The youth robotics club in town wants a small radio-controlled tracked robot chassis for its evening courses. They'll take ten a year. It runs indoors, on tables and hard floors, through gates 160 mm wide and 80 mm high, and it's stored in bays 190 mm long. Everything on it has to fit inside those sizes as it stands. The younger members carry it about in one hand, so keep it under 550 g.

It has to turn on the spot, cover 2 m in 25 seconds or less, and get over the edge of the club's 3 mm rubber mats. The supply is 7.4 V nominal. Reckon on 6 W average and 2.5 hours of running from a charge. The club already owns 8.4 V, 1 A lithium-ion wall chargers with 5.5 x 2.1 mm barrel plugs, and those must fit. One switch, reached from above, must cut the drive. The robots get put down hard, so any single wheel should take 14 N without damage. Members will also want to build onto it with their toy beams: 8 mm pitch, 4.9 mm round holes, and 4.8 mm cross axles with 1.8 mm ribs.

Tracks stretch and wear. A volunteer with a screwdriver must be able to tighten or change one without taking the robot apart. We're a small model-making workshop, so at ten a year there will be no moulds or press tools, and one person puts each robot together with hand tools.

**Design reasoning**

I lay the chassis out on its back, controller lowest and tracks uppermost, because that is how it is assembled. Sizes "as it stands" are taken turned over, on its tracks.

**1. What the floor asks of the drive**

I estimate the mass at 430 g and count 480 g, or 4.7 N, for loads, so 14 N on one wheel is three times the weight. With 4.7 / 2 N on each track, rubber grip of about 1.1 and a 15.3 mm pitch radius, a track slips at 0.04 N m. That is the most the floor can ask.

Turning on the spot favours a wide, short footprint. With 96 mm between axles and 120 mm between tracks, scrubbing takes 96/4 = 24 mm times weight and grip. The tracks can give 120/2 = 60 mm times the same, so turning uses 40% of the grip.

**2. Two servos end to end**

Each track gets a standard continuous-rotation hobby servo, lying on its side with its shaft outward. Motor, metal reducer, ball bearings and driver come in one case. It gives 0.55 N m for short spells and about 0.3 lasting, against 0.04 needed.

The alternative is a pair of 25 mm gearmotors. At about 55 mm long each, two of them and two 23 mm wheels make 156 mm before any hub or clearance, and they need a separate driver. The servos give 143 mm over the wheels.

Two channel brackets of 2 mm aluminium stand back to back on the centre line and take the servos' lugs. Each servo base is 6.5 mm from that line. This leaves 4.5 mm behind it for screw heads or nuts and, on the right, the charge lead.

**3. Where the battery goes, and why the tracks tilt**

Two 18650 cells hold 7.4 V x 2.6 Ah = 19.2 Wh. The pack measures 68 x 37.4 x 19 mm. Stacked on the controller of a level chassis, it would raise the robot from 59 to 78 mm, which leaves under 2 mm of the 80 mm gate for its holder and for clearance. So it lies across the idler end.

With the tracks parallel to the plate, the idler axis would run through the pack. Tilting them 15 degrees lifts that axis 25 mm and clears it. The pack also balances the servos: it sits about 93 mm from the drive axis along the track and they sit about 10 mm, so the two groups together balance near the middle of the 96 mm base.

**4. Stock tracks, overhung wheels**

The beam system's endless rubber track is 20 mm wide, with 36 teeth at 8 mm pitch once fitted. Two 12-tooth wheels 96 mm apart use 36 pitches, 288 mm. The track is 280 mm unstretched, so it is its own spring. With a modulus of about 2.4 MPa, 40 mm² of band stretched 2.9% pulls 2.7 N a run. A run goes slack at 2 x 2.7 N x 15.3 mm = 0.08 N m, twice the slip torque.

Nothing supports the wheels from outside, so a track comes off sideways by hand. An outer bearing would be stiffer, but it would have to come off first.

**5. Idlers on two bent arms**

The idler axis stands 40 mm above the plate and 14 mm beyond its end. Two ABS arms reach it, tied by two joiners and an end axle. Each foot is held by two screws in melted-in inserts.

A pin turning in the arm's 7.8 mm hole would be simple. But 5.4 N of track pull acts 44 mm out, which loads the hole's ends with about 5.4 x 44 / 5.2 = 46 N each, taking two thirds of its length as the lever. At a friction of 0.2 on a 2.4 mm radius that drags 0.044 N m, as much as the floor asks. So pin and steel stub axle stand still, and the wheel turns on a 14 mm long journal under the track's middle.

Under 14 N at the wheel, to which the track's pull, square to it, adds 7%:
- The stub's 3.15 mm shank sees 14 x 40.1 / 3.07 mm³ = 183 MPa at the arm's face, against a yield of about 400 for cold-drawn 11SMnPb30.
- The arm beside its pin hole sees 14 x 44 / 25.4 mm³ = 24 MPa, against about 40 for ABS.
- Against sideways tipping, the foot's two screws share 13.5 x 40 / 3.9 = 139 N.

**6. Tightening without a tensioner**

The four foot screws and two cradle screws stand in slots of the plate. Loosened, they let the whole idler end slide out 2.5 mm, which takes up 4.8 mm of track. A sprung tensioner would add moving parts to do what the rubber does already.

**7. Places for the club's beams**

The pack's cradle has rails on the 8 mm pitch. A side beam snaps onto each with two friction pins and leaves five round holes and two cross holes free. Two small toothed scoops are keyed on an axle behind the pack; they play no part in driving.

**8. Power and leads**

A step-down converter gives the servos 5.8 V at up to 5 A. Both stalled draw 4 A. The slide switch sits in the pack's positive lead, its knob in a dish of the cover, which is the top as the robot stands.

The thick pair loops round the centre block to an XT30 plug. The charge lead runs behind the right servo and through a notch in the plate. Servo leads loop round the drive end. No wire is fixed to the cover, so it lifts off once its plugs and three screws are out.

**Making**

- Plate and brackets: 5052 sheet, laser cut; the brackets get two bends. Tumbled and painted.
- Wheels, block, cradle, side beams, spine, end connectors, knuckles, joiners, scoops and cover: PA12 powder printing. It needs no mould and allows pockets and undercuts. Bearing bores are reamed, and the pin holes of cradle and side beams drilled.
- Arms: milled from ABS plate. Idler pins: turned from ABS, so that solvent cement fuses the two.
- Stub axles: turned from free-cutting steel and phosphated.
- Controller board: four-layer FR4, etched; its chips are reflowed, and its pinned connectors and switch soldered by hand.
- Bought: servos, horns, pack, tracks, cross axles, friction pins, plugs and sockets, and fasteners.

**Assembly and service**

1. Screw the brackets to each other and then to the plate, fit the board's spacers, and bolt in the servos.
2. Join the arms, slide the block over their feet, add end axle, connectors, link axles and knuckles, and screw the feet down at the servo ends of their slots.
3. Load the cradle, screw it under the plate into the block, and snap on the side beams.
4. Fit board, cover and plugs.
5. Fit horns, drive wheels, idler pins, stub axles, idler wheels and clips.
6. Stretch on the tracks, plug in the pack and trim the servos' neutral.

To tighten a track, pull the power plug, loosen six screws, slide and retighten.

**Check against the brief**

- Gates and bay: met; 143 wide, 72 high and 172 mm long, or 174 mm with the idler end slid right out.
- Mass under 550 g: met on the estimate of 430 to 480 g; to be weighed.
- 2 m in 25 s: met; 96 mm a turn at 67 rpm is 0.107 m/s, or 19 s.
- Turning on the spot: met on grip and torque.
- 3 mm mat edge: met; a track of 18.1 mm outer radius meets it at 33.5 degrees, which asks a grip of 0.66 against about 1.1, and the lowest points between the tracks, the bracket tabs, clear the floor by 4.5 mm.
- 2.5 hours at 6 W: to be tested. 80% of 19.2 Wh gives 2.6 h, and the diode in the charge path leaves the pack a little short of full. If a run from such a charge is too short, the pack needs cells of more than 2.6 Ah.
- Chargers: not shown yet. Their 8.4 V suits two cells in series, and the cover's 11 mm notch takes a plug with a 10 mm grip, but the 5.5 x 2.1 mm jack and its holes in the board aren't in the model yet. They must be drawn, and the jack tried with the club's plug.
- Switch: met; it breaks the pack's positive lead, and its knob stands 2.5 mm out of the dish's floor, on top.
- Toy beams: met; the side beams have 4.9 mm holes at 8 mm pitch, and cross holes with 0.2 mm of play on a 4.8 mm axle with 1.8 mm ribs.
- 14 N on a wheel: to be tested. Stub and arm hold by the sums above, but the foot inserts and the servo's output bearings are unproven. I estimate that an idler gives way by 2.6 mm.
- Track service with a screwdriver: met.
- No moulds or press tools, and assembly by one person with hand tools: met. Idler wheels, arms, side beams and cradle do need simple jigs for drilling or reaming.

Weak spots I accept: the overhung wheels toe in under load. The servos have no encoders, so straight running depends on trim. The controller's program and the operator's transmitter are still to be provided; neither is part of this design, so radio control stays open until the club says who supplies them. At the drive end the charge lead's loop touches any ramp steeper than about 11 degrees; if the club uses such ramps, the loop must be clipped up nearer the plate.

design.py (build123d, millimetres) builds the pieces and their assembly, and ends with product, the parts list, where each made piece names the folder of its shop programs. Part 1 of 2:

FILE: design.py
"""7.4, a radio-controlled hobby crawler. It lies on its back: the controller cover is on the floor, the tracks are uppermost.

The servo end is +y, the idler end -y. Turned over, it stands on both tracks with its weight between the axles.
"""

from math import cos, degrees, pi, radians, sin

from build123d import *


# Fastenings
M3, M3_CLEAR, M3_HEAD, M3_HEAD_H, M3_NUT, M3_NUT_H = 3, 3.4, 5.6, 2.4, 5.5, 2.4
LOCK_NUT_H, WASHER_D, WASHER_T = 4, 7, 0.5
TAPPING_D, TAPPING_PILOT, CRADLE_SCREW_L = 2.9, 2.3, 13
INSERT_D, INSERT_L = 4, 4

# Controller cover
COVER_H, COVER_WALL = 24, 2
COVER_HALF, COVER_NECK = 30, 24.5
COVER_FAR, COVER_NEAR, COVER_STEP = 28.5, -56, -39
CORNER_X, CORNER_Y = 23.5, 20  # the cut corners at the servo end, shared with the plate
BAR_HALF, BAR_T, BAR_RISE = 21.5, 3, 2
COVER_SCREWS = [(-20.5, -50), (20.5, -50), (12.5, 22)]
BOSS_D, BOSS_H = 8, 7.5
VENT_PITCH, VENT_L, VENT_W = 4, 16, 1.6
DISH_W, DISH_L, DISH_H, DISH_WALL = 16, 20, 3.5, 1.4  # finger room round the switch's knob
JACK_NOTCH_W, JACK_NOTCH_H = 11, 13.5  # for the 10 mm grip of the charger's plug
PH_WINDOW_W, PH_WINDOW_H = 14, 8  # finger room round the thermistor's plug

# Centre plate
SHEET = 2
PLATE_TOP = COVER_H + SHEET
PLATE_END = -79
PLATE_SIDE = [(CORNER_X, COVER_FAR), (COVER_HALF, CORNER_Y), (COVER_HALF, -34), (25.5, -39.5), (25, -53), (22, -61), (22, PLATE_END)]
PLATE_SLOT_X, PLATE_SLOT_Y = 17.5, -44
ARM_SCREW_Y, CRADLE_SCREWS = (-61, -72), [(-6, -67.5), (6, -67.5)]
TAKE_UP = 2.5  # these six screws stand at the ends of slots, in which the whole idler end slides out to tighten worn tracks
LEAD_NOTCH, LEAD_NOTCH_Y = 11, 18.5  # over the charge lead's plug

# Standard servo, 40.6 x 19.8 x 37.8, lug holes 48 x 10; heights from its base
SERVO_L, SERVO_W, SERVO_H = 40.6, 19.8, 37.8
SERVO_MID = -10  # middle of the case from the shaft
SERVO_SHOULDER, SERVO_HUMP, SERVO_SEAMS, SEAM_W = 35, 36.5, (5, 25.7), 0.8
CASE_SCREW_IN, CASE_SCREW_D, CASE_SCREW_H = 2.1, 3.4, 1.8
LUG_Z, LUG_T, LUG_L, LUG_W, LUG_HOLE, LUG_PITCH, LUG_ROW = 26.5, 2.5, 54, 18.6, 4.5, 48, 10
GROMMET_Z, GROMMET_OUT = 3.5, 3
SPLINE_D, SPLINE_ROOT, SPLINE_TEETH, SPLINE_TOP, SPLINE_BORE = 5.9, 5.4, 25, 41.5, 7  # 25T servo spline
# A servo is its case and its output; motor, gears, bearings and driver between them aren't drawn
JOURNAL_Z = 29  # the output gear's seat in the case
SERVO_X = 6.5  # its base from the centre line
HORN_D, HORN_T, HORN_HUB, HORN_SOCKET, HORN_WEB, HORN_PCD, HORN_PILOT, PILOT_H = 25, 3, 9, 3.2, 1.5, 14, 7, 1
HORN_X = SERVO_X + SPLINE_TOP + HORN_WEB

# Servo bracket, 58 long and 25.5 high
BRACKET_L, BRACKET_H, WALL_L, TAB_H, TAB_W, BEND_R = 58, 25.5, 43, 24.5, 8.4, 2
BRACKET_W = SERVO_X + LUG_Z
SHAFT_H = 15  # leaves room for screw heads under the servo
EAR_HOLES, EAR_Y, EAR_X = (12.5, 22.5), 25, 5
MOUNT_X, MOUNT_Y, WALL_SCREW_Y, LIGHTENING_D = 17, 15, 10, 8
AXIS_Z = PLATE_TOP + SHAFT_H

# Track: the toy system's endless one, 36 pitches of 8 mm as fitted. Unstretched it is 280 mm long, so each run pulls with about 2.7 N.
WHEELBASE, TRACK_TILT, TRACK_X, TRACK_W = 96, 15, 60, 20
BAND_T, RIB_H, RIB_ROOT, RIB_TIP, RIBS = 2, 1.8, 2.8, 2, 36
TOOTH_H, TOOTH_ROOT, TOOTH_TIP = 2.2, (11, 2.8), (8, 1.8)  # across and along

# Wheels; heights from the track's middle
RIM_D, RIM_T, WHEEL_W = 30.6, 1.2, 23
DRUM_D, DISH_D, WHEEL_BORE = 28.6, 26, 21  # the band's middle lies on a circle of 12 pitches
WHEEL_TEETH, GROOVE_H, SIDE_PLAY, POCKET_PLAY, DRIVE_WEB = 12, 0.7, 0.3, 0.5, 3
IDLER_DISH, IDLER_WEB, WEB_HOLE, HUB_D, HUB_FOOT, HUB_FROM = -7.5, 1.6, 4, 7.6, 12, -13
IDLER_BORE, BEARING_L, HUB_MOUTH = 4, 14, 5.8
IDLER_Y = -WHEELBASE * cos(radians(TRACK_TILT))
IDLER_Z = AXIS_Z + WHEELBASE * sin(radians(TRACK_TILT))

# Toy beam system: 8 mm pitch, 4.9 holes, 4.8 cross axles
PITCH, BEAM_W, BEAM_H, BEAM_HOLE, RECESS_D, RECESS_H, KNEE_R = 8, 7.8, 7.4, 4.9, 6.2, 0.8, 3
AXLE_D, AXLE_RIB, AXLE_PLAY, AXLE_END_R = 4.8, 1.8, 0.2, 0.8
MILLED_GRIP, PRINTED_GRIP = 0.04, 0.1  # by which a cross hole is tight on its axle
PIN_D, PIN_TIGHT, PIN_BORE, LEAD_IN = 4.8, 5, 3.2, 0.3
IDLER_SLIT, JOINER_SLIT, SNAP_SLIT = (1, 3.5), (0.8, 4), (2, 7)  # width, depth
CROSS_L, LINK_L = 9 * PITCH, 3 * PITCH
JOINER_L, JOINER_D, JOINER_RIB_D, JOINER_RIB_T, JOINER_WINDOW = 7 * PITCH, 6, 7.4, 1.4, (13.5, 23)
COLLAR_D, COLLAR_T, LIP_D, LIP_FLATS, LIP_L = 6, 1.4, 5.5, 3.6, 1  # friction pin
ARM_X, LINK_X, RAIL_X, SIDE_X = 2 * PITCH, 3 * PITCH, 4 * PITCH, 5 * PITCH
ARM_IN, ARM_OUT = ARM_X - BEAM_W / 2, ARM_X + BEAM_W / 2
ARM_SCREWS = [(x, y) for x in (-ARM_X, ARM_X) for y in ARM_SCREW_Y]
FOOT_HEEL, FOOT_TOE, FOOT_H, TOE_R, INSERT_HOLE_L = -78, -57, 6, 2, 5  # the arm's foot inside the block
LINK_FLOAT = 0.6  # each way, in the end connector's upper eye

# Idler pin and stub axle, from the centre line
PIN_FROM, PIN_TO, SLEEVE_D, SOCKET_FROM = 4, 36, 6.8, 22
STUB_D, FLUTE_TO, FLUTE_R, BOND = 5, 51, 1.5, 0.05
STUB_FROM, JOURNAL_D, END_PLAY = 10, 3.92, 0.3
CLIP_GROOVE, CLIP_D, CLIP_T, CLIP_SLOT, CLIP_LAND = 3.2, 7, 0.6, 0.7, 1.5  # E-clip DIN 6799
JOURNAL_FROM, CLIP_X = TRACK_X - BEARING_L / 2 - END_PLAY / 2, TRACK_X + BEARING_L / 2 + END_PLAY / 2
STUB_TO = CLIP_X + CLIP_SLOT + CLIP_LAND

# The side view of the idler frame: origin on the idler axis, first axis down the arms' long legs, second toward the servos
ARM_RISE, ARM_BEND, SIDE_BEND = 61, 53, 45
SLOPE = Vector(0, cos(radians(ARM_RISE)), -sin(radians(ARM_RISE)))
SIDE_VIEW = Plane((0, IDLER_Y, IDLER_Z), x_dir=SLOPE, z_dir=(1, 0, 0))


def polar(length, angle):
    return Vector(length * cos(radians(angle)), length * sin(radians(angle)))


KNEE = Vector(-PITCH, 0)
TIP = KNEE - polar(2 * PITCH, ARM_BEND)
JOINERS = [Vector(4 * PITCH, 0), KNEE - polar(PITCH, ARM_BEND)]
HANG, HANG_ANGLE = 20, -52  # end connector, from hole to hole
LINK = TIP + polar(HANG, HANG_ANGLE)
RAIL_HOLES = [LINK + Vector(k * PITCH, 0) for k in range(1, 6)]
BODY_AXLES, BODY_PINS = RAIL_HOLES[::4], RAIL_HOLES[1::2]
KNUCKLE_REACH, KNUCKLE_L, KNUCKLE_D = 10, 16, 7

# Battery pack: two 18650 cells, 68 x 37.4 x 19
CELL_D, CELL_L, SLEEVE_T, PACK_L, PACK_PLAY = 18.4, 65, 0.3, 68, 0.6
PACK_T = CELL_D + 2 * SLEEVE_T
PACK = Vector(18.5, -BEAM_H / 2 - PACK_T / 2)
STRAP_T, GUARD_T = 0.2, 2.2  # nickel strap and protection board
PAD_L, PAD_W, PAD_T, PAD_SQUEEZE, PAD_X = 24, 4, 3, 1, 31.3  # two foam strips press it against the arms
PAD = PACK - Vector(0, PACK_T / 2 + PAD_T / 2 - PAD_SQUEEZE)

# Cradle, scoops and block; side views are (y, z), the scoop's from its axle
CRADLE_WALL, CRADLE_LIP, CRADLE_FLOOR_FROM, CHEEK_X = 1.3, 3, 10, 22
CRADLE_HALF = RAIL_X + BEAM_W / 2
TAIL_T, TAIL_HALF, TAIL_END = 2.5, 22.5, -63.5
WING = [(-84, 23), (-77, 28), (-67, 29.5)]
SCOOP_W, SCOOP_WALL = 3 * PITCH, 1.4
SCOOP_SIDE = [(3, 0.5), (-1.5, -18.5), (-14.5, -18.5), (-16.5, 0.5)]
SCOOP_TEETH, SCOOP_TOOTH_PITCH = 7, 3
BLOCK_ROWS = [(0, 21.8, -46, -75), (4, 21.8, -46.5, -74), (8, 21, -49, -72), (10.5, 17.5, -52, -69), (11.5, 11, -56, -65)]  # height, half width, far, near
POCKET_GAP, CHEEK_END = 0.25, -69.5  # round each foot; where the pocket's outer wall ends

# Controller board
BOARD_HALF, BOARD_FAR, BOARD_NEAR, BOARD_T, BOARD_HOLE, SPACER_L = 27, 35, -26, 1.6, 3.2, 10
TONGUE_FROM, TONGUE_W, BOARD_SHOULDER, BOARD_TAB, BOARD_TAB_END = -7.5, 27, 27.5, 15.5, -43.5  # the tab passes between two of the cover's bosses, the tongue beside the third
BOARD_Z = COVER_H - SPACER_L
HEADER_PITCH, HEADER_PIN, HEADER_FRONT, SERVO_PLUG_L = 2.54, 0.64, 4, 14  # 2.54 mm servo connector
CONTACT_GRIP = 0.04  # by which each plug is tight in its socket
# Each connector's middle pin on the board, and the angle at which its mouth faces
HEADERS = {"left": (17.5, 23.4, 0), "right": (-17.5, 23.4, 180)}
THERMISTOR_AT = (-21.2, -3, 180)
POWER_AT, SWITCH_AT, JACK_AT, CHARGE_AT = (7.5, -30.5, 270), (-9.5, -33.5, 90), (9.5, 21.5, 90), (-3, 31.5, 0)
XT_PITCH, XT_MOUTH, XT_PLUG_L, XT_W, XT_H, XT_HOLE = 5, 13.1, 8, 10.2, 5.2, 1.9  # XT30 socket, from its pins
XH_PITCH, XH_H, XH_MATED = 2.5, 7, 9.8  # upright JST XH socket
PH_PITCH, PH_W, PH_H, PH_BACK, PH_MOUTH, PH_MATED = 2, 7.9, 4.8, -1.35, 6.25, 8.25  # side-entry JST PH socket, from its pins
SWITCH_L, SWITCH_W, SWITCH_H, SWITCH_PITCH, SWITCH_HOLE = 12.7, 6.6, 6.4, 4.7, 1.8
KNOB, KNOB_H, KNOB_THROW = 3.8, 5, 2.4
JACK_MOUTH, JACK_H = 13.7, 11  # socket for a 5.5 x 2.1 barrel plug, from its centre pin

ON_FLOOR = (Align.CENTER, Align.CENTER, Align.MIN)
HANGING = (Align.CENTER, Align.CENTER, Align.MAX)
SIDES = (-1, 1)
MOUNTS = [(k * MOUNT_X, j * MOUNT_Y) for k in SIDES for j in SIDES]


def beam_outline(*corners):
    """The side of a beam that runs through these hole centres."""
    with BuildSketch() as side:
        for a, b in zip(corners, corners[1:]):
            SlotCenterPoint((a + b) / 2, b, BEAM_H)
        if bends := corners[1:-1]:
            fillet([v for v in side.vertices() if any(BEAM_H / 2 + 0.1 < (Vector(v) - c).length < BEAM_H * 0.6 for c in bends)], KNEE_R)
    return side.sketch


def cross(play=0, turn=0):
    """The section of a cross axle, or with play that of its hole."""
    with BuildSketch() as section:
        for angle in (turn, turn + 90):
            SlotOverall(AXLE_D + play, AXLE_RIB + play, rotation=angle)
    return section.sketch


def spline_section():
    with BuildSketch() as section:
        Polygon(*[polar((SPLINE_ROOT if k % 2 else SPLINE_D) / 2, k * 180 / SPLINE_TEETH) for k in range(2 * SPLINE_TEETH)], align=None)
    return section.sketch


def turned(profile):
    """A round piece along z from its half section, as (diameter, z)."""
    with BuildPart() as piece:
        with BuildSketch(Plane.XZ):
            Polygon(*[(d / 2, z) for d, z in profile], align=None)
        revolve(axis=Axis.Z)
    return piece.part


def beam(corners, holes, crosses, play=-PRINTED_GRIP):
    """A toy beam about z = 0: recessed round holes, and cross holes for axles."""
    with BuildPart() as piece:
        extrude(beam_outline(*corners), BEAM_W / 2, both=True)
        with Locations(*holes, *crosses):
            with Locations((0, 0, BEAM_W / 2), (0, 0, -BEAM_W / 2)):
                Cylinder(RECESS_D / 2, 2 * RECESS_H, mode=Mode.SUBTRACT)
        if holes:
            with Locations(*holes):
                Hole(BEAM_HOLE / 2)
        for centre in crosses:
            extrude(Pos(centre) * cross(play), BEAM_W, both=True, mode=Mode.SUBTRACT)
    return piece.part


def in_side_view(y, z):
    return SIDE_VIEW.to_local_coords(Vector(0, y, z))


ARM_HOLES = [Vector(), *JOINERS]
SOLE = Plane(in_side_view(0, PLATE_TOP), x_dir=(0, 0, 1), z_dir=polar(1, ARM_RISE + 90))  # under the foot, its axes along the plate's


def arm_outline():
    """The bent beam, and the foot on which it stands on the plate."""
    along, up = polar(1, ARM_RISE), polar(1, ARM_RISE + 90)
    heel, toe = in_side_view(FOOT_HEEL, PLATE_TOP), in_side_view(FOOT_TOE, PLATE_TOP)
    toe_top = toe + up * FOOT_H
    ankle = heel - up * (heel.Y + BEAM_H / 2) / up.Y
    instep = toe_top - along * (toe_top.Y - BEAM_H / 2) / along.Y
    with BuildSketch() as side:
        add(beam_outline(TIP, KNEE, JOINERS[0]))
        Polygon((0, -BEAM_H / 2), ankle, heel, toe, toe_top, instep, (0, BEAM_H / 2), align=None)
        for corner, radius in ((instep, KNEE_R), (ankle, KNEE_R), (toe_top, TOE_R)):
            fillet(side.vertices().sort_by_distance(corner)[0], radius)
    return side.sketch


def make_idler_arm():
    """Two screws draw its foot onto the plate. It has no idle holes, as the track's pull twists it"""
    with BuildPart() as arm:
        extrude(arm_outline(), BEAM_W / 2, both=True)
        with Locations(*ARM_HOLES):
            Hole(BEAM_HOLE / 2)
        with Locations(*[(TIP.X, TIP.Y, k * BEAM_W / 2) for k in SIDES]):
            Cylinder(RECESS_D / 2, 2 * RECESS_H, mode=Mode.SUBTRACT)
        extrude(Pos(TIP) * cross(-MILLED_GRIP, ARM_BEND), BEAM_W, both=True, mode=Mode.SUBTRACT)
        for y, depth in zip(ARM_SCREW_Y, (FOOT_H, INSERT_HOLE_L)):
            with Locations(SOLE.location * Pos(0, y)):
                Cylinder(INSERT_D / 2, depth, align=ON_FLOOR, mode=Mode.SUBTRACT)
    return arm.part


def make_side_beam():
    elbow = RAIL_HOLES[-1] + polar(3 * PITCH, SIDE_BEND)
    ends = LINK - Vector(PITCH, 0), elbow + polar(2 * PITCH, 2 * SIDE_BEND)
    return beam([ends[0], RAIL_HOLES[-1], elbow, ends[1]], [LINK, *RAIL_HOLES, elbow, (elbow + ends[1]) / 2], ends, AXLE_PLAY)


def make_end_connector():
    """Keyed on the link axle. Its upper eye swings and floats on the end axle, so the link axle finds the side beam's hole."""
    with BuildPart() as connector:
        add(beam([TIP - polar(LINK_FLOAT, HANG_ANGLE), LINK], [], [LINK]))
        with BuildSketch():
            with Locations(TIP):
                SlotCenterToCenter(2 * LINK_FLOAT, AXLE_D + AXLE_PLAY, rotation=HANG_ANGLE)
        extrude(amount=BEAM_W, both=True, mode=Mode.SUBTRACT)
    return connector.part


def make_spine():
    return beam(BODY_AXLES, RAIL_HOLES[1:-1], BODY_AXLES)


def make_stub_axle():
    """Steel, fluted like a cross axle. Its shank reaches through the arm, and the idler wheel runs on its journal."""
    shank = PIN_BORE - BOND
    with BuildPart() as stub:
        add(turned([(0, STUB_FROM), (shank - 2 * LEAD_IN, STUB_FROM), (shank, STUB_FROM + LEAD_IN), (shank, SOCKET_FROM), (STUB_D - 2 * LEAD_IN, SOCKET_FROM), (STUB_D, SOCKET_FROM + LEAD_IN),
                    (STUB_D, JOURNAL_FROM), (JOURNAL_D, JOURNAL_FROM), (JOURNAL_D, CLIP_X), (CLIP_GROOVE, CLIP_X), (CLIP_GROOVE, CLIP_X + CLIP_SLOT), (JOURNAL_D, CLIP_X + CLIP_SLOT),
                    (JOURNAL_D, STUB_TO - LEAD_IN), (JOURNAL_D - 2 * LEAD_IN, STUB_TO), (0, STUB_TO)]))
        with BuildSketch(Plane.YZ.offset(AXLE_RIB / 2), Plane.YZ.offset(-AXLE_RIB / 2 - STUB_D)):
            with Locations(*[(k * (AXLE_RIB / 2 + FLUTE_R), (PIN_TO + FLUTE_TO) / 2) for k in SIDES]):
                SlotOverall(FLUTE_TO - PIN_TO, 2 * FLUTE_R, rotation=90)
        extrude(amount=STUB_D, mode=Mode.SUBTRACT)
    return stub.part


# Outsides of the pins as (diameter, z), each from its slit end
IDLER_PIN = [(PIN_D - 2 * LEAD_IN, PIN_FROM), (PIN_D, PIN_FROM + LEAD_IN), (PIN_D, ARM_OUT), (SLEEVE_D, ARM_OUT), (SLEEVE_D, PIN_TO - 3), (SLEEVE_D - 0.6, PIN_TO)]
JOINER_HALF = [(PIN_TIGHT - 2 * LEAD_IN, JOINER_L / 2), (PIN_TIGHT, JOINER_L / 2 - LEAD_IN), (PIN_TIGHT, ARM_IN), (JOINER_RIB_D, ARM_IN), (JOINER_RIB_D, ARM_IN - JOINER_RIB_T), (JOINER_D, ARM_IN - JOINER_RIB_T),
               (JOINER_D, PITCH / 2 + JOINER_RIB_T), (JOINER_RIB_D, PITCH / 2 + JOINER_RIB_T), (JOINER_RIB_D, PITCH / 2), (AXLE_RIB, PITCH / 2)]
FRICTION_HALF = [(PIN_D - 0.2, PITCH), (LIP_D, PITCH - 0.5), (LIP_D, PITCH - LIP_L + (LIP_D - PIN_D) / 2), (PIN_D, PITCH - LIP_L), (PIN_D, COLLAR_T / 2), (COLLAR_D, COLLAR_T / 2)]


def both_ways(half):
    return [*half, *[(d, -z) for d, z in reversed(half)]]


def slit(size, *ends):
    """The spring slits in a pin's ends, as a sketch."""
    width, depth = size
    with BuildSketch(Plane.YZ) as slits:
        with Locations(*[(0, z) for z in ends]):
            Rectangle(width, 2 * depth)
    return slits.sketch


def make_idler_pin():
    """Cemented through the arm's long leg up to its sleeve; the stub axle is bonded in it, on the floor of the socket."""
    with BuildPart() as pin:
        add(turned([(PIN_BORE, PIN_FROM), *IDLER_PIN, (STUB_D + BOND, PIN_TO), (STUB_D + BOND, SOCKET_FROM), (PIN_BORE, SOCKET_FROM)]))
        extrude(slit(IDLER_SLIT, PIN_FROM), PIN_D, both=True, mode=Mode.SUBTRACT)
    return pin.part


def slit_pin(half, bore_from, slit_size):
    """A pin with a bored and slit spring end each way."""
    end = half[0][1]
    with BuildPart() as pin:
        add(turned([(0, end), *both_ways(half), (0, -end)]))
        with Locations(*[(0, 0, k * (end + bore_from) / 2) for k in SIDES]):
            Cylinder(PIN_BORE / 2, end - bore_from, mode=Mode.SUBTRACT)
        extrude(slit(slit_size, -end, end), PIN_D, both=True, mode=Mode.SUBTRACT)
    return pin.part


def make_joiner():
    """Two ribbed bushes on a cross-shaped waist. The outer ribs are shoulders between the arms, and a window lets each pin spring in its hole."""
    near, far = JOINER_WINDOW
    with BuildPart() as joiner:
        add(slit_pin(JOINER_HALF, JOINER_L / 2 - JOINER_SLIT[1], JOINER_SLIT))
        extrude(cross(), PITCH / 2, both=True)
        with Locations(*[(0, 0, k * (near + far) / 2) for k in SIDES]):
            Box(JOINER_SLIT[0], 2 * PIN_D, far - near, mode=Mode.SUBTRACT)
    return joiner.part


def make_knuckle():
    """Two eyes on a crossing barrel; the first is keyed on the link axle."""
    with BuildPart() as knuckle:
        with Locations((0, 0), (0, -KNUCKLE_REACH)):
            Cylinder(BEAM_H / 2, BEAM_W)
        with BuildSketch(Plane.XZ):
            Circle(KNUCKLE_D / 2)
        extrude(amount=KNUCKLE_L)
        chamfer(knuckle.edges().group_by(Axis.Y)[0], 0.5)
        extrude(cross(AXLE_PLAY), BEAM_W, both=True, mode=Mode.SUBTRACT)
        with Locations((0, -KNUCKLE_REACH)):
            Hole(BEAM_HOLE / 2)
    return knuckle.part


def make_scoop():
    """An open bucket with a toothed lip, keyed on a cross axle by both cheeks."""
    lip_y, lip_z = SCOOP_SIDE[-1]
    with BuildPart() as scoop:
        with BuildSketch() as side:
            Polygon(*SCOOP_SIDE[::-1], align=None)
            fillet(side.vertices().group_by(Axis.Y)[0], 4)
        extrude(amount=SCOOP_W / 2, both=True)
        offset(amount=-SCOOP_WALL, openings=scoop.faces().sort_by(Axis.Y)[-1])
        with Locations(*[(0, 0, k * (SCOOP_W / 2 - SCOOP_WALL)) for k in SIDES]):
            Cylinder(BEAM_H / 2, 2 * SCOOP_WALL)
        with BuildSketch(Plane.YZ.offset(lip_y + 0.1)):
            with Locations((lip_z, 0)):
                with GridLocations(0, SCOOP_TOOTH_PITCH, 1, SCOOP_TEETH):
                    Circle(0.9)
        extrude(amount=SCOOP_WALL - 0.1)
        extrude(cross(AXLE_PLAY, -ARM_RISE), SCOOP_W, both=True, mode=Mode.SUBTRACT)
    return scoop.part


def pack_section(thickness):
    with BuildSketch() as section:
        SlotCenterToCenter(CELL_D, thickness)
    return section.sketch


def make_cradle():
    """The pack's bed on two rails. Its tail is screwed under the plate, with a curved wing on each side."""
    bed = PACK_T + 2 * PACK_PLAY
    outside = bed + 2 * CRADLE_WALL
    rail_top, lip = LINK.Y + BEAM_H / 2, PACK.Y - CRADLE_LIP
    with BuildPart() as cradle:
        # floor and the two cheeks that cup the pack
        with BuildSketch(SIDE_VIEW):
            add(Pos(PACK) * pack_section(outside))
            with Locations((CRADLE_FLOOR_FROM, lip)):
                Rectangle(2 * outside, outside, align=(Align.MIN, Align.MAX), mode=Mode.INTERSECT)
        extrude(amount=CRADLE_HALF, both=True)
        with BuildSketch(SIDE_VIEW.offset(CHEEK_X), SIDE_VIEW.offset(-CRADLE_HALF)):
            add(Pos(PACK) * pack_section(outside))
            with Locations((PACK.X, lip)):
                Rectangle(2 * outside, outside, align=(Align.CENTER, Align.MAX), mode=Mode.INTERSECT)
        extrude(amount=CRADLE_HALF - CHEEK_X)
        # rails
        with BuildSketch(*[SIDE_VIEW.offset(k * RAIL_X) for k in SIDES]):
            add(beam_outline(*BODY_AXLES))
            with Locations((RAIL_HOLES[2].X, rail_top)):
                Rectangle(4 * PITCH, BEAM_H)
        extrude(amount=BEAM_W / 2, both=True)
        # tail and wings
        heel = SIDE_VIEW.from_local_coords(PACK + Vector(CELL_D / 2, 0)).Y
        with BuildSketch(Plane.YZ):
            Polygon((heel - 3, COVER_H - TAIL_T), (TAIL_END, COVER_H - TAIL_T), (TAIL_END, COVER_H), (WING[0][0], COVER_H), (WING[0][0], COVER_H + 4), (heel - 3, COVER_H + 4), align=None)
        extrude(amount=TAIL_HALF, both=True)
        with BuildSketch(Plane.YZ.offset(TAIL_HALF), Plane.YZ.offset(-CRADLE_HALF)):
            with BuildLine():
                ThreePointArc(*WING)
                ThreePointArc(*[(y + 1, z - TAIL_T + 1) for y, z in WING[:2]], (WING[2][0], WING[2][1] - 2))
                Line(WING[2], (WING[2][0], WING[2][1] - 2))
                Polyline(WING[0], (WING[0][0], COVER_H + 4), (heel - 3, COVER_H + 4), (heel - 3, COVER_H - TAIL_T), (WING[0][0] + 1, WING[0][1] - TAIL_T + 1))
            make_face()
        extrude(amount=CRADLE_HALF - TAIL_HALF)
        with BuildSketch():
            for k in SIDES:
                corner = [(k * CRADLE_HALF, WING[1][0]), (k * CRADLE_HALF, TAIL_END), (k * (CRADLE_HALF - 4.5), TAIL_END)]
                Polygon(*corner[::k], align=None)
        extrude(amount=AXIS_Z, mode=Mode.SUBTRACT)
        # the pack's room, the seats of its pads, and the holes
        extrude(SIDE_VIEW * Pos(PACK) * pack_section(bed), PACK_L / 2 + PACK_PLAY, both=True, mode=Mode.SUBTRACT)
        with Locations(*[SIDE_VIEW.location * Pos(PAD.X, PAD.Y, k * PAD_X) for k in SIDES]):
            Box(PAD_L + 0.4, PAD_T, PAD_W + 0.4, mode=Mode.SUBTRACT)
        with BuildSketch():
            for k in SIDES:
                SlotCenterPoint((k * ARM_X, ARM_SCREW_Y[0]), (k * ARM_X, ARM_SCREW_Y[1]), WASHER_D + 1.4)
        extrude(amount=COVER_H, mode=Mode.SUBTRACT)
        for hole in RAIL_HOLES:
            with Locations(SIDE_VIEW.location * Pos(hole)):
                Cylinder(BEAM_HOLE / 2, 2 * CRADLE_HALF, mode=Mode.SUBTRACT)
                if hole in BODY_PINS:
                    with Locations(*[(0, 0, k * (RAIL_X + j * BEAM_W / 2)) for k in SIDES for j in SIDES]):
                        Cylinder(RECESS_D / 2 + 0.1, 2 * (RECESS_H + 0.2), mode=Mode.SUBTRACT)
        with Locations(*[(x, y, COVER_H) for x, y in CRADLE_SCREWS]):
            Cylinder(M3_CLEAR / 2, 2 * TAIL_T, mode=Mode.SUBTRACT)
    return cradle.part


def block_row(height, half, far, near):
    with BuildSketch(Plane.XY.offset(PLATE_TOP + height)) as row:
        with BuildLine():
            right = [(across * half, far - along * (far - near)) for across, along in ((0.5, 0.05), (0.92, 0.31), (1, 0.55), (0.98, 0.83), (0.65, 0.98))]
            Spline((0, far), *right, (0, near), *[(-x, y) for x, y in reversed(right)], periodic=True)
        make_face()
    return row.sketch


def make_centre_block():
    """The beige mound. It slides over the arms' feet, each in a pocket, and takes the cradle's screws."""
    with BuildPart() as block:
        loft([block_row(*row) for row in BLOCK_ROWS])
        with BuildSketch(*[SIDE_VIEW.offset(k * ARM_X) for k in SIDES]):
            add(arm_outline())
            offset(amount=POCKET_GAP)
        extrude(amount=BEAM_W / 2 + POCKET_GAP, both=True, mode=Mode.SUBTRACT)
        with Locations(*[(k * (ARM_X + PITCH / 2), CHEEK_END, PLATE_TOP) for k in SIDES]):
            Box(PITCH, 2 * PITCH, 2 * PITCH, align=(Align.CENTER, Align.MAX, Align.MIN), mode=Mode.SUBTRACT)
        with Locations(SIDE_VIEW.location * Pos(JOINERS[0])):
            Cylinder(JOINER_RIB_D / 2 + 0.5, 2 * ARM_IN, mode=Mode.SUBTRACT)
        with Locations(*[(x, y, PLATE_TOP) for x, y in CRADLE_SCREWS]):
            Cylinder(TAPPING_PILOT / 2, CRADLE_SCREW_L - SHEET - TAIL_T + 0.7, align=ON_FLOOR, mode=Mode.SUBTRACT)
    return block.part


def tooth(across=0, along=0):
    """A tooth of the track, tapered all round, that hangs from y = 0; with play, its pocket."""
    with BuildPart() as piece:
        for (width, length), depth in ((TOOTH_ROOT, 0), (TOOTH_TIP, TOOTH_H + across)):
            with BuildSketch(Plane.XZ.offset(depth)):
                Rectangle(length + 2 * along, width + 2 * across)
        loft()
        extrude(piece.faces().sort_by(Axis.Y)[-1], BAND_T / 4)
    return piece.part


def track_stations(radius):
    """Places evenly spaced along the band's middle, each at this radius with +y pointing out of the loop."""
    middle = (DRUM_D + BAND_T) / 2
    half, quarter = WHEELBASE + pi * middle, pi * middle / 2
    places = []
    for k in range(RIBS):
        lap, along = divmod(k * 2 * half / RIBS, half)
        straight = min(max(along - quarter, 0), WHEELBASE)
        places.append(Pos(-WHEELBASE / 2, 0) * Rot(0, 0, 180 * lap) * Pos(WHEELBASE / 2 - straight, 0) * Rot(0, 0, degrees((along - straight) / middle) - 90) * Pos(0, radius))
    return places


def wheel_rim():
    """The drum of all four wheels. Two low flanges guide the band, and a tooth that misses its pocket is still between the walls of the groove."""
    face, edge, groove = WHEEL_W / 2, TRACK_W / 2 + SIDE_PLAY, TOOTH_ROOT[0] / 2 + SIDE_PLAY
    half = [(WHEEL_BORE, groove - 0.8), (DISH_D, groove + 2.2), (DISH_D, edge), (RIM_D - 2 * RIM_T, face), (RIM_D - 0.4, face), (RIM_D, face - 0.2), (RIM_D, edge + 0.4), (DRUM_D, edge),
            (DRUM_D, groove), (DRUM_D - 2 * GROOVE_H, groove - 0.4)]
    pocket = tooth(SIDE_PLAY, POCKET_PLAY)
    with BuildPart() as rim:
        add(turned(both_ways(half)))
        with PolarLocations(DRUM_D / 2, WHEEL_TEETH):
            add(pocket, rotation=(0, 0, -90), mode=Mode.SUBTRACT)
    return rim.part


def make_drive_wheel():
    with BuildPart() as wheel:
        add(wheel_rim())
        with Locations((0, 0, HORN_X - TRACK_X)):
            Cylinder(DISH_D / 2 + 0.5, DRIVE_WEB, align=ON_FLOOR)
        Hole((HORN_PILOT + 0.3) / 2)
        with PolarLocations(HORN_PCD / 2, 4):
            Hole(M3_CLEAR / 2)
    return wheel.part


def make_idler_wheel():
    """The stub axle enters its conical hub. Turning in the arm's short hole it would drag, so the bearing lies here, under the track's middle"""
    with BuildPart() as wheel:
        add(wheel_rim())
        with BuildSketch(Plane.XY.offset(IDLER_DISH)):
            Circle(DISH_D / 2 + 0.2)
            with PolarLocations((WHEEL_BORE + HUB_FOOT) / 4, 6, 30):
                Circle(WEB_HOLE / 2, mode=Mode.SUBTRACT)
        extrude(amount=IDLER_WEB)
        with BuildSketch(Plane.XY.offset(IDLER_DISH)):
            for angle in (0, 60, 120):
                Rectangle(WHEEL_BORE + 1, RIM_T, rotation=angle)
        extrude(amount=BEARING_L / 4 - IDLER_DISH)
        add(turned([(0, HUB_FROM), (HUB_D, HUB_FROM), (HUB_FOOT, IDLER_DISH), (HUB_D, IDLER_DISH + IDLER_WEB), (HUB_D, BEARING_L / 2), (0, BEARING_L / 2)]))
        Hole(IDLER_BORE / 2)
        with Locations((0, 0, -BEARING_L / 2)):
            Cylinder(HUB_MOUTH / 2, WHEEL_W, align=HANGING, mode=Mode.SUBTRACT)
    return wheel.part


def make_servo_bracket():
    """A channel: the back wall meets the other bracket's on the centre line, and two tabs take the servo's lugs."""
    inside = BRACKET_L - 2 * TAB_W
    with BuildPart() as bracket:
        with BuildSketch(Plane.XZ) as section:
            Polygon((0, BRACKET_H), (0, 0), (BRACKET_W, 0), (BRACKET_W, TAB_H), (BRACKET_W - SHEET, TAB_H), (BRACKET_W - SHEET, SHEET), (SHEET, SHEET), (SHEET, BRACKET_H), align=None)
            fillet(section.vertices().group_by(Axis.Y)[1], BEND_R)
            fillet(section.vertices().group_by(Axis.Y)[0], BEND_R + SHEET)
        extrude(amount=BRACKET_L / 2, both=True)
        with BuildSketch():
            with Locations(*[(0, k * BRACKET_L / 2) for k in SIDES]):
                Rectangle(2 * EAR_X, BRACKET_L - WALL_L)
            with Locations((BRACKET_W, 0)):
                Rectangle(2 * EAR_X, inside)
            with Locations(*[(x, k * EAR_Y) for x in EAR_HOLES for k in SIDES], *[place for place in MOUNTS if place[0] > 0]):
                Circle(M3_CLEAR / 2)
            with Locations((MOUNT_X, 0)):
                Circle(LIGHTENING_D / 2)
        extrude(amount=BRACKET_H, mode=Mode.SUBTRACT)
        with BuildSketch(Plane.YZ):
            with Locations((0, SHAFT_H)):
                Circle(LIGHTENING_D / 2)
                with GridLocations(2 * WALL_SCREW_Y, 0, 2, 1):
                    Circle(M3_CLEAR / 2)
                with GridLocations(LUG_PITCH, LUG_ROW, 2, 2):
                    Circle(M3_CLEAR / 2)
        extrude(amount=BRACKET_W, mode=Mode.SUBTRACT)
        fillet(bracket.edges().filter_by(Axis.X).filter_by_position(Axis.Z, TAB_H, BRACKET_H), BEND_R)
        fillet([e for e in bracket.edges().filter_by(Axis.Z) if abs(e.center().X - EAR_X) < 0.01 and abs(e.center().Y) > EAR_Y], BEND_R)
    return bracket.part


def make_centre_plate():
    notch = [(BAR_HALF + 0.2, COVER_FAR - BAR_T - 0.2), (BAR_HALF + 0.2, COVER_FAR)]
    right = notch + PLATE_SIDE
    with BuildPart() as plate:
        with BuildSketch() as outline:
            Polygon(*right[::-1], *[(-x, y) for x, y in right], align=None)
            fillet(outline.vertices().filter_by_position(Axis.Y, PLATE_END, CORNER_Y), 3)
            with Locations(*COVER_SCREWS, *[(x, y + SERVO_MID) for x, y in MOUNTS]):
                Circle(M3_CLEAR / 2, mode=Mode.SUBTRACT)
            with Locations(*[(x, y - TAKE_UP / 2) for x, y in (*ARM_SCREWS, *CRADLE_SCREWS)]):
                SlotCenterToCenter(TAKE_UP, M3_CLEAR, rotation=90, mode=Mode.SUBTRACT)
            with Locations((-CHARGE_AT[0], LEAD_NOTCH_Y)):
                RectangleRounded(LEAD_NOTCH, 2 * LEAD_NOTCH, 2, align=(Align.CENTER, Align.MIN), mode=Mode.SUBTRACT)
            with Locations((0, PLATE_SLOT_Y)):
                SlotOverall(10, SHEET, mode=Mode.SUBTRACT)
            for k in SIDES:
                with Locations((k * PLATE_SLOT_X, PLATE_SLOT_Y)):
                    SlotOverall(9, SHEET, rotation=k * 35, mode=Mode.SUBTRACT)
        extrude(amount=SHEET)
    return plate.part


BOARD = Pos(0, SERVO_MID, BOARD_Z) * Rot(0, 180, 0)  # its parts face the cover


def on_board(x, y, angle):
    """A connector's place: x out of its mouth, z up from the board."""
    return BOARD * Pos(x, y, BOARD_T) * Rot(0, 0, angle)


BOARD_BACK = BOARD * Pos(*CHARGE_AT[:2]) * Rot(0, 180, 0)  # the charge lead's socket, which faces the plate


def make_controller_cover():
    """A tray over the controller, with a bay on the left, a dish round the switch and a window for each plug. No wire is fast to it."""
    corners = [(COVER_NECK, COVER_NEAR), (COVER_NECK, COVER_STEP), (COVER_HALF, COVER_STEP), (COVER_HALF, CORNER_Y), (CORNER_X, COVER_FAR), (-CORNER_X, COVER_FAR),
               (-COVER_HALF, CORNER_Y), (-COVER_HALF, COVER_NEAR)]
    dish = Plane((-SWITCH_AT[0], SERVO_MID + SWITCH_AT[1], 0))
    with BuildPart() as cover:
        with BuildSketch() as plan:
            Polygon(*corners, align=None)
            fillet(plan.vertices(), 1.5)
        extrude(amount=COVER_H)
        chamfer(cover.edges().group_by(Axis.Z)[0], 0.8)
        with BuildSketch(Plane.XY.offset(COVER_WALL)):
            Polygon(*corners, align=None)
            offset(amount=-COVER_WALL, kind=Kind.INTERSECTION)
        extrude(amount=COVER_H, mode=Mode.SUBTRACT)
        with BuildSketch(Plane.XY.offset(COVER_H - BOSS_H)):
            with Locations((0, COVER_FAR - BAR_T / 2)):
                RectangleRounded(2 * BAR_HALF, BAR_T, 1)
        extrude(amount=BOSS_H + SHEET + BAR_RISE)
        # the bay's roof, and bosses for the inserts
        with Locations((COVER_WALL - COVER_HALF, COVER_NEAR + COVER_WALL, COVER_H)):
            Box(BOSS_D, SERVO_MID + BOARD_NEAR - COVER_NEAR - COVER_WALL - 1, COVER_WALL, align=(Align.MIN, Align.MIN, Align.MAX))
        with BuildSketch(Plane.XY.offset(COVER_H - BOSS_H)):
            with Locations(*COVER_SCREWS):
                Circle(BOSS_D / 2)
            with Locations(*[(x, y + (BOSS_D / 4 + 0.5) * (1 if y > 0 else -1)) for x, y in COVER_SCREWS]):
                Rectangle(BOSS_D, BOSS_D / 2 + 1)
        extrude(amount=BOSS_H)
        with Locations(*[(x, y, COVER_H) for x, y in COVER_SCREWS]):
            Cylinder(INSERT_D / 2, BOSS_H - 0.8, align=HANGING, mode=Mode.SUBTRACT)
        # the switch's dish
        for wall, mode in ((DISH_WALL, Mode.ADD), (0, Mode.SUBTRACT)):
            with BuildSketch(dish):
                RectangleRounded(DISH_W + 2 * wall, DISH_L + 2 * wall, 4 + wall)
            extrude(amount=DISH_H + wall, taper=20, mode=mode)
        with Locations(dish):
            Box(KNOB + 1.2, KNOB + KNOB_THROW + 1.2, DISH_H + DISH_WALL, align=ON_FLOOR, mode=Mode.SUBTRACT)
        # plug windows, those of the servo plugs with a keyway; the charge jack's bed and notch; vents
        for place in HEADERS.values():
            with Locations(on_board(*place) * Pos(HEADER_FRONT + SERVO_PLUG_L / 2, 0, HEADER_PITCH / 2)):
                Box(SERVO_PLUG_L, 8.6, 3.4, mode=Mode.SUBTRACT)
                with Locations((0, 4.3, 0.9)):
                    Box(SERVO_PLUG_L, 2, 1.6, mode=Mode.SUBTRACT)
        with Locations(on_board(*THERMISTOR_AT) * Pos(PH_MATED, 0, PH_H / 2)):
            Box(2 * COVER_WALL, PH_WINDOW_W, PH_WINDOW_H, mode=Mode.SUBTRACT)
        with Locations(on_board(*POWER_AT) * Pos(XT_MOUTH + COVER_WALL, 0, XT_H / 2)):
            Box(2 * COVER_WALL, XT_W + 1.4, XT_H + 1.4, mode=Mode.SUBTRACT)
        with Locations(on_board(*JACK_AT) * Pos(JACK_MOUTH / 2)):
            Box(JACK_MOUTH + 4, JACK_NOTCH_W, JACK_H + 0.4, align=ON_FLOOR, mode=Mode.SUBTRACT)
        with BuildSketch(Plane.XZ.offset(-COVER_FAR)):
            with Locations((-JACK_AT[0], 0)):
                RectangleRounded(JACK_NOTCH_W, 2 * JACK_NOTCH_H, 3)
        extrude(amount=COVER_FAR - SERVO_MID - BOARD_FAR, mode=Mode.SUBTRACT)
        with BuildSketch():
            with Locations((0, SERVO_MID)):
                with GridLocations(VENT_L + 6, VENT_PITCH, 2, 8):
                    SlotOverall(VENT_L, VENT_W)
        extrude(amount=COVER_WALL, mode=Mode.SUBTRACT)
    return cover.part


def make_controller_board():
    with BuildPart() as board:
        with BuildSketch() as outline:
            with Locations((0, BOARD_NEAR)):
                Rectangle(2 * BOARD_HALF, BOARD_SHOULDER - BOARD_NEAR, align=(Align.CENTER, Align.MIN))
                Rectangle(2 * BOARD_TAB, BOARD_NEAR - BOARD_TAB_END, align=(Align.CENTER, Align.MAX))
            with Locations((TONGUE_FROM, BOARD_FAR)):
                Rectangle(TONGUE_W, BOARD_FAR - BOARD_SHOULDER, align=(Align.MIN, Align.MAX))
            fillet(outline.vertices(), 1)
            with Locations(*MOUNTS):
                Circle(BOARD_HOLE / 2, mode=Mode.SUBTRACT)
            with Locations(*[(POWER_AT[0] + k * XT_PITCH / 2, POWER_AT[1]) for k in SIDES]):
                Circle(XT_HOLE / 2, mode=Mode.SUBTRACT)
            with Locations(SWITCH_AT[:2]):
                with GridLocations(0, SWITCH_PITCH, 1, 3):
                    Circle(SWITCH_HOLE / 2, mode=Mode.SUBTRACT)
        extrude(amount=BOARD_T)
    return board.part


# Bought pieces


def make_track():
    """An endless rubber band as fitted, with ribs outside and driving teeth inside; the drive axis is its origin."""
    peg = tooth()
    with BuildPart() as track:
        with BuildSketch():
            with Locations((-WHEELBASE / 2, 0)):
                SlotCenterToCenter(WHEELBASE, DRUM_D + 2 * BAND_T)
                SlotCenterToCenter(WHEELBASE, DRUM_D, mode=Mode.SUBTRACT)
            with Locations(*track_stations(DRUM_D / 2 + BAND_T)):
                Polygon((-RIB_ROOT / 2, -BAND_T / 4), (RIB_ROOT / 2, -BAND_T / 4), (RIB_ROOT / 2, 0), (RIB_TIP / 2, RIB_H), (-RIB_TIP / 2, RIB_H), (-RIB_ROOT / 2, 0), align=None)
        extrude(amount=TRACK_W / 2, both=True)
        with Locations(*track_stations(DRUM_D / 2)):
            add(peg)
    return track.part


def make_axle(length):
    """A moulded cross axle; its rounded ends lead it into its holes."""
    with BuildPart() as axle:
        Cylinder(AXLE_D / 2 + 0.01, length)
        fillet(axle.edges().filter_by(GeomType.CIRCLE), AXLE_END_R)
        extrude(cross(), length, both=True, mode=Mode.INTERSECT)
    return axle.part


def make_friction_pin():
    """Each lip springs into a recess behind its hole, and its 45 degree back lets it be pulled again."""
    with BuildPart() as pin:
        add(slit_pin(FRICTION_HALF, 0, SNAP_SLIT))
        with GridLocations(LIP_FLATS + 2, 0, 2, 1):
            with Locations(*[(0, 0, k * PITCH) for k in SIDES]):
                Box(2, LIP_D, 2 * LIP_L, mode=Mode.SUBTRACT)
    return pin.part


def make_servo_case():
    """Bottom cover, middle and gear cover with the lugs; the shaft is the z axis."""
    far = SERVO_MID + SERVO_L / 2
    with BuildPart() as case:
        with BuildSketch() as plan:
            with Locations((SERVO_MID, 0)):
                RectangleRounded(SERVO_L, SERVO_W, 1.5)
        extrude(amount=SERVO_SHOULDER)
        with BuildSketch(Plane.XZ):
            Polygon((far - SERVO_L, SERVO_SHOULDER - 3), (far - SERVO_L + 4, SERVO_SHOULDER), (far - SERVO_L, SERVO_SHOULDER), align=None)
        extrude(amount=SERVO_W, both=True, mode=Mode.SUBTRACT)
        fillet(case.edges().group_by(Axis.Z)[0], 1.2)
        with BuildSketch(*[Plane.XY.offset(z) for z in SERVO_SEAMS]):
            with Locations((SERVO_MID, 0)):
                Rectangle(SERVO_L, SERVO_W)
                RectangleRounded(SERVO_L - 1, SERVO_W - 1, 1, mode=Mode.SUBTRACT)
        extrude(amount=SEAM_W, mode=Mode.SUBTRACT)
        with BuildSketch(Plane.XY.offset(SERVO_SHOULDER)):
            SlotCenterPoint((-7, 0), (0, 0), SERVO_W - 2)
        extrude(amount=SERVO_HUMP - SERVO_SHOULDER, taper=20)
        Cylinder(6.5, SERVO_H, align=ON_FLOOR)
        with BuildSketch(Plane.XY.offset(LUG_Z)):
            with Locations((SERVO_MID, 0)):
                RectangleRounded(LUG_L, LUG_W, 2)
                with GridLocations(LUG_PITCH, LUG_ROW, 2, 2):
                    Circle(LUG_HOLE / 2, mode=Mode.SUBTRACT)
                with GridLocations(LUG_L, LUG_ROW, 2, 2):
                    Rectangle(LUG_HOLE, 2.4, mode=Mode.SUBTRACT)
        extrude(amount=LUG_T)
        with BuildSketch(Plane.XZ):
            with Locations((SERVO_MID, LUG_Z + LUG_T)):
                Polygon((-LUG_L / 2 + 1, 0), (LUG_L / 2 - 1, 0), (SERVO_L / 2, 2), (-SERVO_L / 2, 2), align=None)
        extrude(amount=0.8, both=True)
        with Locations((far, 0, GROMMET_Z)):
            Box(2 * GROMMET_OUT, 6.5, 3.6)
        # heads of the four long case screws, in notches of the bottom cover's corners
        with Locations((SERVO_MID, 0, CASE_SCREW_H)):
            with GridLocations(SERVO_L, SERVO_W, 2, 2):
                Box(4 * CASE_SCREW_IN, 4 * CASE_SCREW_IN, CASE_SCREW_H, align=HANGING, mode=Mode.SUBTRACT)
            with GridLocations(SERVO_L - 2 * CASE_SCREW_IN, SERVO_W - 2 * CASE_SCREW_IN, 2, 2):
                Cone(CASE_SCREW_D / 2 - 0.4, CASE_SCREW_D / 2, CASE_SCREW_H - 0.2, align=HANGING)
        with Locations((0, 0, JOURNAL_Z)):
            Cylinder(SPLINE_D / 2 + 0.1, SERVO_H, align=ON_FLOOR, mode=Mode.SUBTRACT)
            Cylinder(8.1, 4.2, align=ON_FLOOR, mode=Mode.SUBTRACT)
    return case.part


def make_servo_output():
    with BuildPart() as output:
        add(turned([(0, JOURNAL_Z + 0.1), (16, JOURNAL_Z + 0.1), (16, JOURNAL_Z + 4.1), (SPLINE_D + 0.1, JOURNAL_Z + 4.1), (SPLINE_D + 0.1, SERVO_H), (0, SERVO_H)]))
        extrude(Pos(0, 0, SERVO_H) * spline_section(), SPLINE_TOP - SERVO_H)
        with Locations((0, 0, SPLINE_TOP)):
            Cylinder(M3 / 2, SPLINE_BORE, align=HANGING, mode=Mode.SUBTRACT)
    return output.part


def make_servo_horn():
    """A 25T disc horn; the face that carries the wheel is z = 0."""
    back = -HORN_WEB - HORN_SOCKET
    with BuildPart() as horn:
        add(turned([(M3_CLEAR, back), (HORN_HUB, back), (HORN_HUB, -HORN_T), (HORN_D - 6, -HORN_T), (HORN_D, -1), (HORN_D, 0), (HORN_PILOT, 0), (HORN_PILOT, PILOT_H - 0.3), (HORN_PILOT - 0.6, PILOT_H), (M3_CLEAR, PILOT_H)]))
        extrude(Pos(0, 0, back) * spline_section(), HORN_SOCKET, mode=Mode.SUBTRACT)
        with PolarLocations(HORN_PCD / 2, 4):
            Cylinder(M3 / 2, HORN_T, align=HANGING, mode=Mode.SUBTRACT)
    return horn.part


def pan_screw(d, length, point):
    with BuildPart() as screw:
        with BuildSketch(Plane.XZ):
            with BuildLine():
                Polyline((1.6, M3_HEAD_H), (0, M3_HEAD_H), (0, -length), (d / 2 - min(point, 1.1), -length), (d / 2, point - length), (d / 2, 0), (M3_HEAD / 2, 0), (M3_HEAD / 2, 1))
                RadiusArc((M3_HEAD / 2, 1), (1.6, M3_HEAD_H), -1.8)
            make_face()
        revolve(axis=Axis.Z)
        with Locations((0, 0, M3_HEAD_H)):
            for angle in (0, 90):
                Box(3, 0.7, 2.8, rotation=(0, 0, angle), mode=Mode.SUBTRACT)
    return screw.part


def make_screw(length):
    return pan_screw(M3, length, 0.35)


def make_tapping_screw(length):
    return pan_screw(TAPPING_D, length, 2.3)


def make_washer():
    return turned([(3.2, 0), (WASHER_D, 0), (WASHER_D, WASHER_T), (3.2, WASHER_T)])


def make_e_clip():
    with BuildPart() as clip:
        with BuildSketch():
            Circle(CLIP_D / 2)
            Circle(CLIP_GROOVE / 2, mode=Mode.SUBTRACT)
            Rectangle(CLIP_D, 0.85 * CLIP_GROOVE, align=(Align.MIN, Align.CENTER), mode=Mode.SUBTRACT)
        extrude(amount=CLIP_T)
    return clip.part


def hexagon(height):
    with BuildPart() as nut:
        with BuildSketch():
            RegularPolygon(M3_NUT / 2, 6, major_radius=False)
        extrude(amount=height)
        add(turned([(M3, 0), (M3_NUT, 0), (M3_NUT + 1.4, 0.4), (M3_NUT + 1.4, height - 0.4), (M3_NUT, height), (M3, height)]), mode=Mode.INTERSECT)
    return nut.part


def make_nut():
    return hexagon(M3_NUT_H)


def make_lock_nut():
    with BuildPart() as nut:
        add([hexagon(M3_NUT_H), turned([(M3, M3_NUT_H), (5.2, M3_NUT_H), (5.2, LOCK_NUT_H - 0.4), (4.4, LOCK_NUT_H), (M3, LOCK_NUT_H)])])
    return nut.part


def make_spacer():
    return hexagon(SPACER_L)


def make_insert():
    return turned([(M3, -INSERT_L), (INSERT_D, -INSERT_L), (INSERT_D, 0), (M3, 0)])


def make_pack_sleeve():
    with BuildPart() as sleeve:
        extrude(pack_section(PACK_T), PACK_L / 2, both=True)
        fillet(sleeve.edges().filter_by(Plane.XY), 0.8)
        extrude(pack_section(CELL_D), PACK_L / 2 - SLEEVE_T, both=True, mode=Mode.SUBTRACT)
        extrude(Pos(0, 0, PACK_L / 2) * pack_section(CELL_D - 2), -SLEEVE_T, mode=Mode.SUBTRACT)  # open where the leads leave
    return sleeve.part


def make_pack_pad():
    with BuildPart() as pad:
        Box(PAD_L, PAD_T, PAD_W)
    return pad.part


def make_cell():
    return turned([(0, 0), (CELL_D - 0.8, 0), (CELL_D, 0.5), (CELL_D, CELL_L - 1.7), (CELL_D - 0.8, CELL_L - 1.2), (6.6, CELL_L - 1.2), (6.6, CELL_L), (0, CELL_L)])


def make_cell_strap():
    with BuildPart() as strap:
        extrude(pack_section(8), STRAP_T)
    return strap.part


def make_protection_board():
    with BuildPart() as guard:
        extrude(pack_section(CELL_D - 1.4), GUARD_T)
    return guard.part

def make_switch():
    """A slide switch that stands on the board, its knob at off; knob and case are one piece"""
    with BuildPart() as switch:
        Box(SWITCH_L, SWITCH_W, SWITCH_H, align=ON_FLOOR)
        with Locations((-KNOB_THROW / 2, 0, SWITCH_H)):
            Box(KNOB, KNOB, KNOB_H, align=ON_FLOOR)
        with GridLocations(SWITCH_PITCH, 0, 3, 1):
            Box(0.8, 1.3, BOARD_T + 1.5, align=HANGING)
    return switch.part


def shell(x0, x1, width, height, z0=0):
    """A connector's block, from x0 to x1."""
    with BuildPart() as block:
        with Locations(((x0 + x1) / 2, 0, z0)):
            Box(x1 - x0, width, height, align=ON_FLOOR)
    return block.part


def header_pins(width=HEADER_PIN):
    with BuildPart() as pins:
        with BuildSketch(*[Plane.XZ.offset(k * HEADER_PITCH) for k in (-1, 0, 1)]):
            Polygon((-0.3, 0), (0.3, 0), (0.3, 1), (10, 1), (10, 1.6), (-0.3, 1.6), align=None)
        extrude(amount=width / 2, both=True)
    return pins.part


def make_header():
    with BuildPart() as header:
        add([shell(1.5, HEADER_FRONT, 3 * HEADER_PITCH, HEADER_PITCH), header_pins()])
    return header.part


def make_servo_plug():
    """Three ways, with the key along one edge."""
    with BuildPart() as plug:
        add(shell(HEADER_FRONT, HEADER_FRONT + SERVO_PLUG_L, 7.8, HEADER_PITCH))
        with Locations((HEADER_FRONT + SERVO_PLUG_L / 2, 4.3, HEADER_PITCH - 0.35)):
            Box(SERVO_PLUG_L, 1, 0.7)
        add(header_pins(HEADER_PIN - CONTACT_GRIP), mode=Mode.SUBTRACT)
    return plug.part


def make_charge_plug(less=0):
    """JST XH, upright: the rib on one side is its key."""
    with BuildPart() as plug:
        add([shell(-4.2 + less, 4.2, 4.1, XH_H - 2, 2), shell(-4.9, 4.9, 4.1, XH_MATED - XH_H, XH_H)])
        with Locations((0, 2.45, 2)):
            Box(1, 0.8, XH_MATED - 2, align=ON_FLOOR)
    return plug.part


def make_charge_socket():
    with BuildPart() as socket:
        add(shell(-4.95, 4.95, 5.7, XH_H))
        add(make_charge_plug(CONTACT_GRIP), mode=Mode.SUBTRACT)
    return socket.part


def make_thermistor_plug(less=0):
    """JST PH: the rib on top is its key. At 2 mm pitch it doesn't go on a servo's header, and no servo plug enters its socket."""
    with BuildPart() as plug:
        add([shell(1.4, PH_MOUTH, 6.8 - less, PH_H - 1.4, 0.7), shell(PH_MOUTH, PH_MATED, 7.8, 4.5, 0.3), shell(2.4, PH_MOUTH, 2.6, 0.7, PH_H - 0.7)])
    return plug.part


def make_thermistor_socket():
    with BuildPart() as socket:
        add(shell(PH_BACK, PH_MOUTH, PH_W, PH_H))
        add([shell(PH_BACK, 0.25, PH_W - 1.4, PH_H), make_thermistor_plug(CONTACT_GRIP)], mode=Mode.SUBTRACT)
    return socket.part


def make_power_plug(less=0):
    """XT30: the rounded edge is its key."""
    with BuildPart() as plug:
        add(shell(XT_MOUTH - 6, XT_MOUTH, 8.6 - less, 3.8, 0.7))
        fillet(plug.edges().filter_by(Axis.X).group_by(Axis.Y)[0], 1.5)
        add(shell(XT_MOUTH, XT_MOUTH + XT_PLUG_L, XT_W, XT_H))
    return plug.part


def make_power_socket():
    with BuildPart() as socket:
        add([shell(XT_MOUTH - 9, XT_MOUTH, 9.9, XT_H), shell(-0.9, XT_MOUTH - 9, 6.8, 3.4)])
        add(make_power_plug(CONTACT_GRIP), mode=Mode.SUBTRACT)
    return socket.part


def make_splice_sleeve():
    return turned([(1, 0), (2.6, 0), (2.6, 8), (1, 8)])


def outward(k, x, y=0, z=AXIS_Z, tilt=0):
    """A place on the left (k = -1) or right side, with z pointing away from the centre line."""
    return Plane((k * x, y, z), x_dir=(0, cos(radians(tilt)), -sin(radians(tilt))), z_dir=(k, 0, 0)).location


def framed(x, at=Vector()):
    """A place in the idler frame's side view, x from the centre line."""
    return SIDE_VIEW.location * Pos(at.X, at.Y, x)


def lead(d, finish, start, end, *between):
    """A wire through these points of the chassis. It leaves each of its two terminals along that terminal's z."""
    points = [start.position, *map(Vector, between), end.position]
    ways = [Plane(start).z_dir, *[(b - a).normalized() + (c - b).normalized() for a, b, c in zip(points, points[1:], points[2:])], -Plane(end).z_dir]
    return {"d": d, "finish": finish, "through": [["chassis", list(p), list(way.normalized())] for p, way in zip(points, ways)]}


def copies(name, *numbers):
    return [f"{name}-{n}" for n in numbers]


if __name__ == "__main__":
    bracket, case, output, horn = make_servo_bracket(), make_servo_case(), make_servo_output(), make_servo_horn()
    track, drive_wheel, idler_wheel, idler_pin, stub_axle = make_track(), make_drive_wheel(), make_idler_wheel(), make_idler_pin(), make_stub_axle()
    arm, joiner, cross_axle, link_axle, connector = make_idler_arm(), make_joiner(), make_axle(CROSS_L), make_axle(LINK_L), make_end_connector()
    knuckle, side_beam, friction_pin, scoop, cell = make_knuckle(), make_side_beam(), make_friction_pin(), make_scoop(), make_cell()
    short_screw, screw, long_screw, cradle_screw = make_screw(6), make_screw(8), make_screw(10), make_tapping_screw(CRADLE_SCREW_L)
    e_clip, pad, washer, lock_nut = make_e_clip(), make_pack_pad(), make_washer(), make_lock_nut()
    nut, spacer, insert, header, servo_plug = make_nut(), make_spacer(), make_insert(), make_header(), make_servo_plug()

    lugs = [(k, SERVO_MID + j * LUG_PITCH / 2, AXIS_Z + i * LUG_ROW / 2) for k in SIDES for j in SIDES for i in SIDES]
    wall_screws = [SERVO_MID + j * WALL_SCREW_Y for j in SIDES]
    mounts = [(x, y + SERVO_MID) for x, y in MOUNTS]
    hubs = [outward(k, HORN_X, tilt=TRACK_TILT) for k in SIDES]
    idlers = [outward(k, 0, IDLER_Y, IDLER_Z, TRACK_TILT) for k in SIDES]
    cell_from = -PACK_L / 2 + SLEEVE_T + STRAP_T
    over = Rot(180, 0, 0)
    splice, splice_way = Vector(-21.5, 29.5, 31), Vector(-1, 0.25, 0.2).normalized()

    assembly = Compound(children=[
        Pos(0, 0, COVER_H) * make_centre_plate(),  # Centre plate-1
        Pos(0, SERVO_MID, PLATE_TOP) * Rot(0, 0, 180) * bracket,  # Red bracket-1
        Pos(0, SERVO_MID, PLATE_TOP) * bracket,  # Black bracket-1
        outward(-1, SERVO_X) * case,  # Red servo-1
        outward(1, SERVO_X) * case,  # Black servo-1
        *[outward(k, SERVO_X, tilt=TRACK_TILT) * output for k in SIDES],  # Servo output
        *[hub * horn for hub in hubs],  # Servo horn
        *[outward(k, TRACK_X, tilt=TRACK_TILT) * drive_wheel for k in SIDES],  # Drive wheel
        *[outward(1, k * TRACK_X, tilt=TRACK_TILT) * track for k in SIDES],  # Track
        *[outward(k, 0, IDLER_Y, IDLER_Z, 90) * idler_pin for k in SIDES],  # Idler pin
        *[outward(k, 0, IDLER_Y, IDLER_Z) * stub_axle for k in SIDES],  # Stub axle
        *[idler * Pos(0, 0, TRACK_X) * idler_wheel for idler in idlers],  # Idler wheel
        *[idler * Pos(0, 0, CLIP_X + CLIP_SLOT - CLIP_T) * e_clip for idler in idlers],  # E-clip
        Pos() * make_centre_block(),  # Centre block-1
        *[framed(k * ARM_X) * arm for k in SIDES],  # Idler arm
        *[framed(0, at) * Rot(0, 0, ARM_RISE + 90) * joiner for at in JOINERS],  # Joiner
        framed(0, TIP) * Rot(0, 0, ARM_BEND) * cross_axle,  # Cross axle-1
        *[framed(0, at) * cross_axle for at in BODY_AXLES],  # Cross axle
        *[framed(k * LINK_X) * connector for k in SIDES],  # End connector
        *[framed(k * RAIL_X, LINK) * link_axle for k in SIDES],  # Link axle
        *[framed(k * RAIL_X, LINK) * knuckle for k in SIDES],  # Knuckle
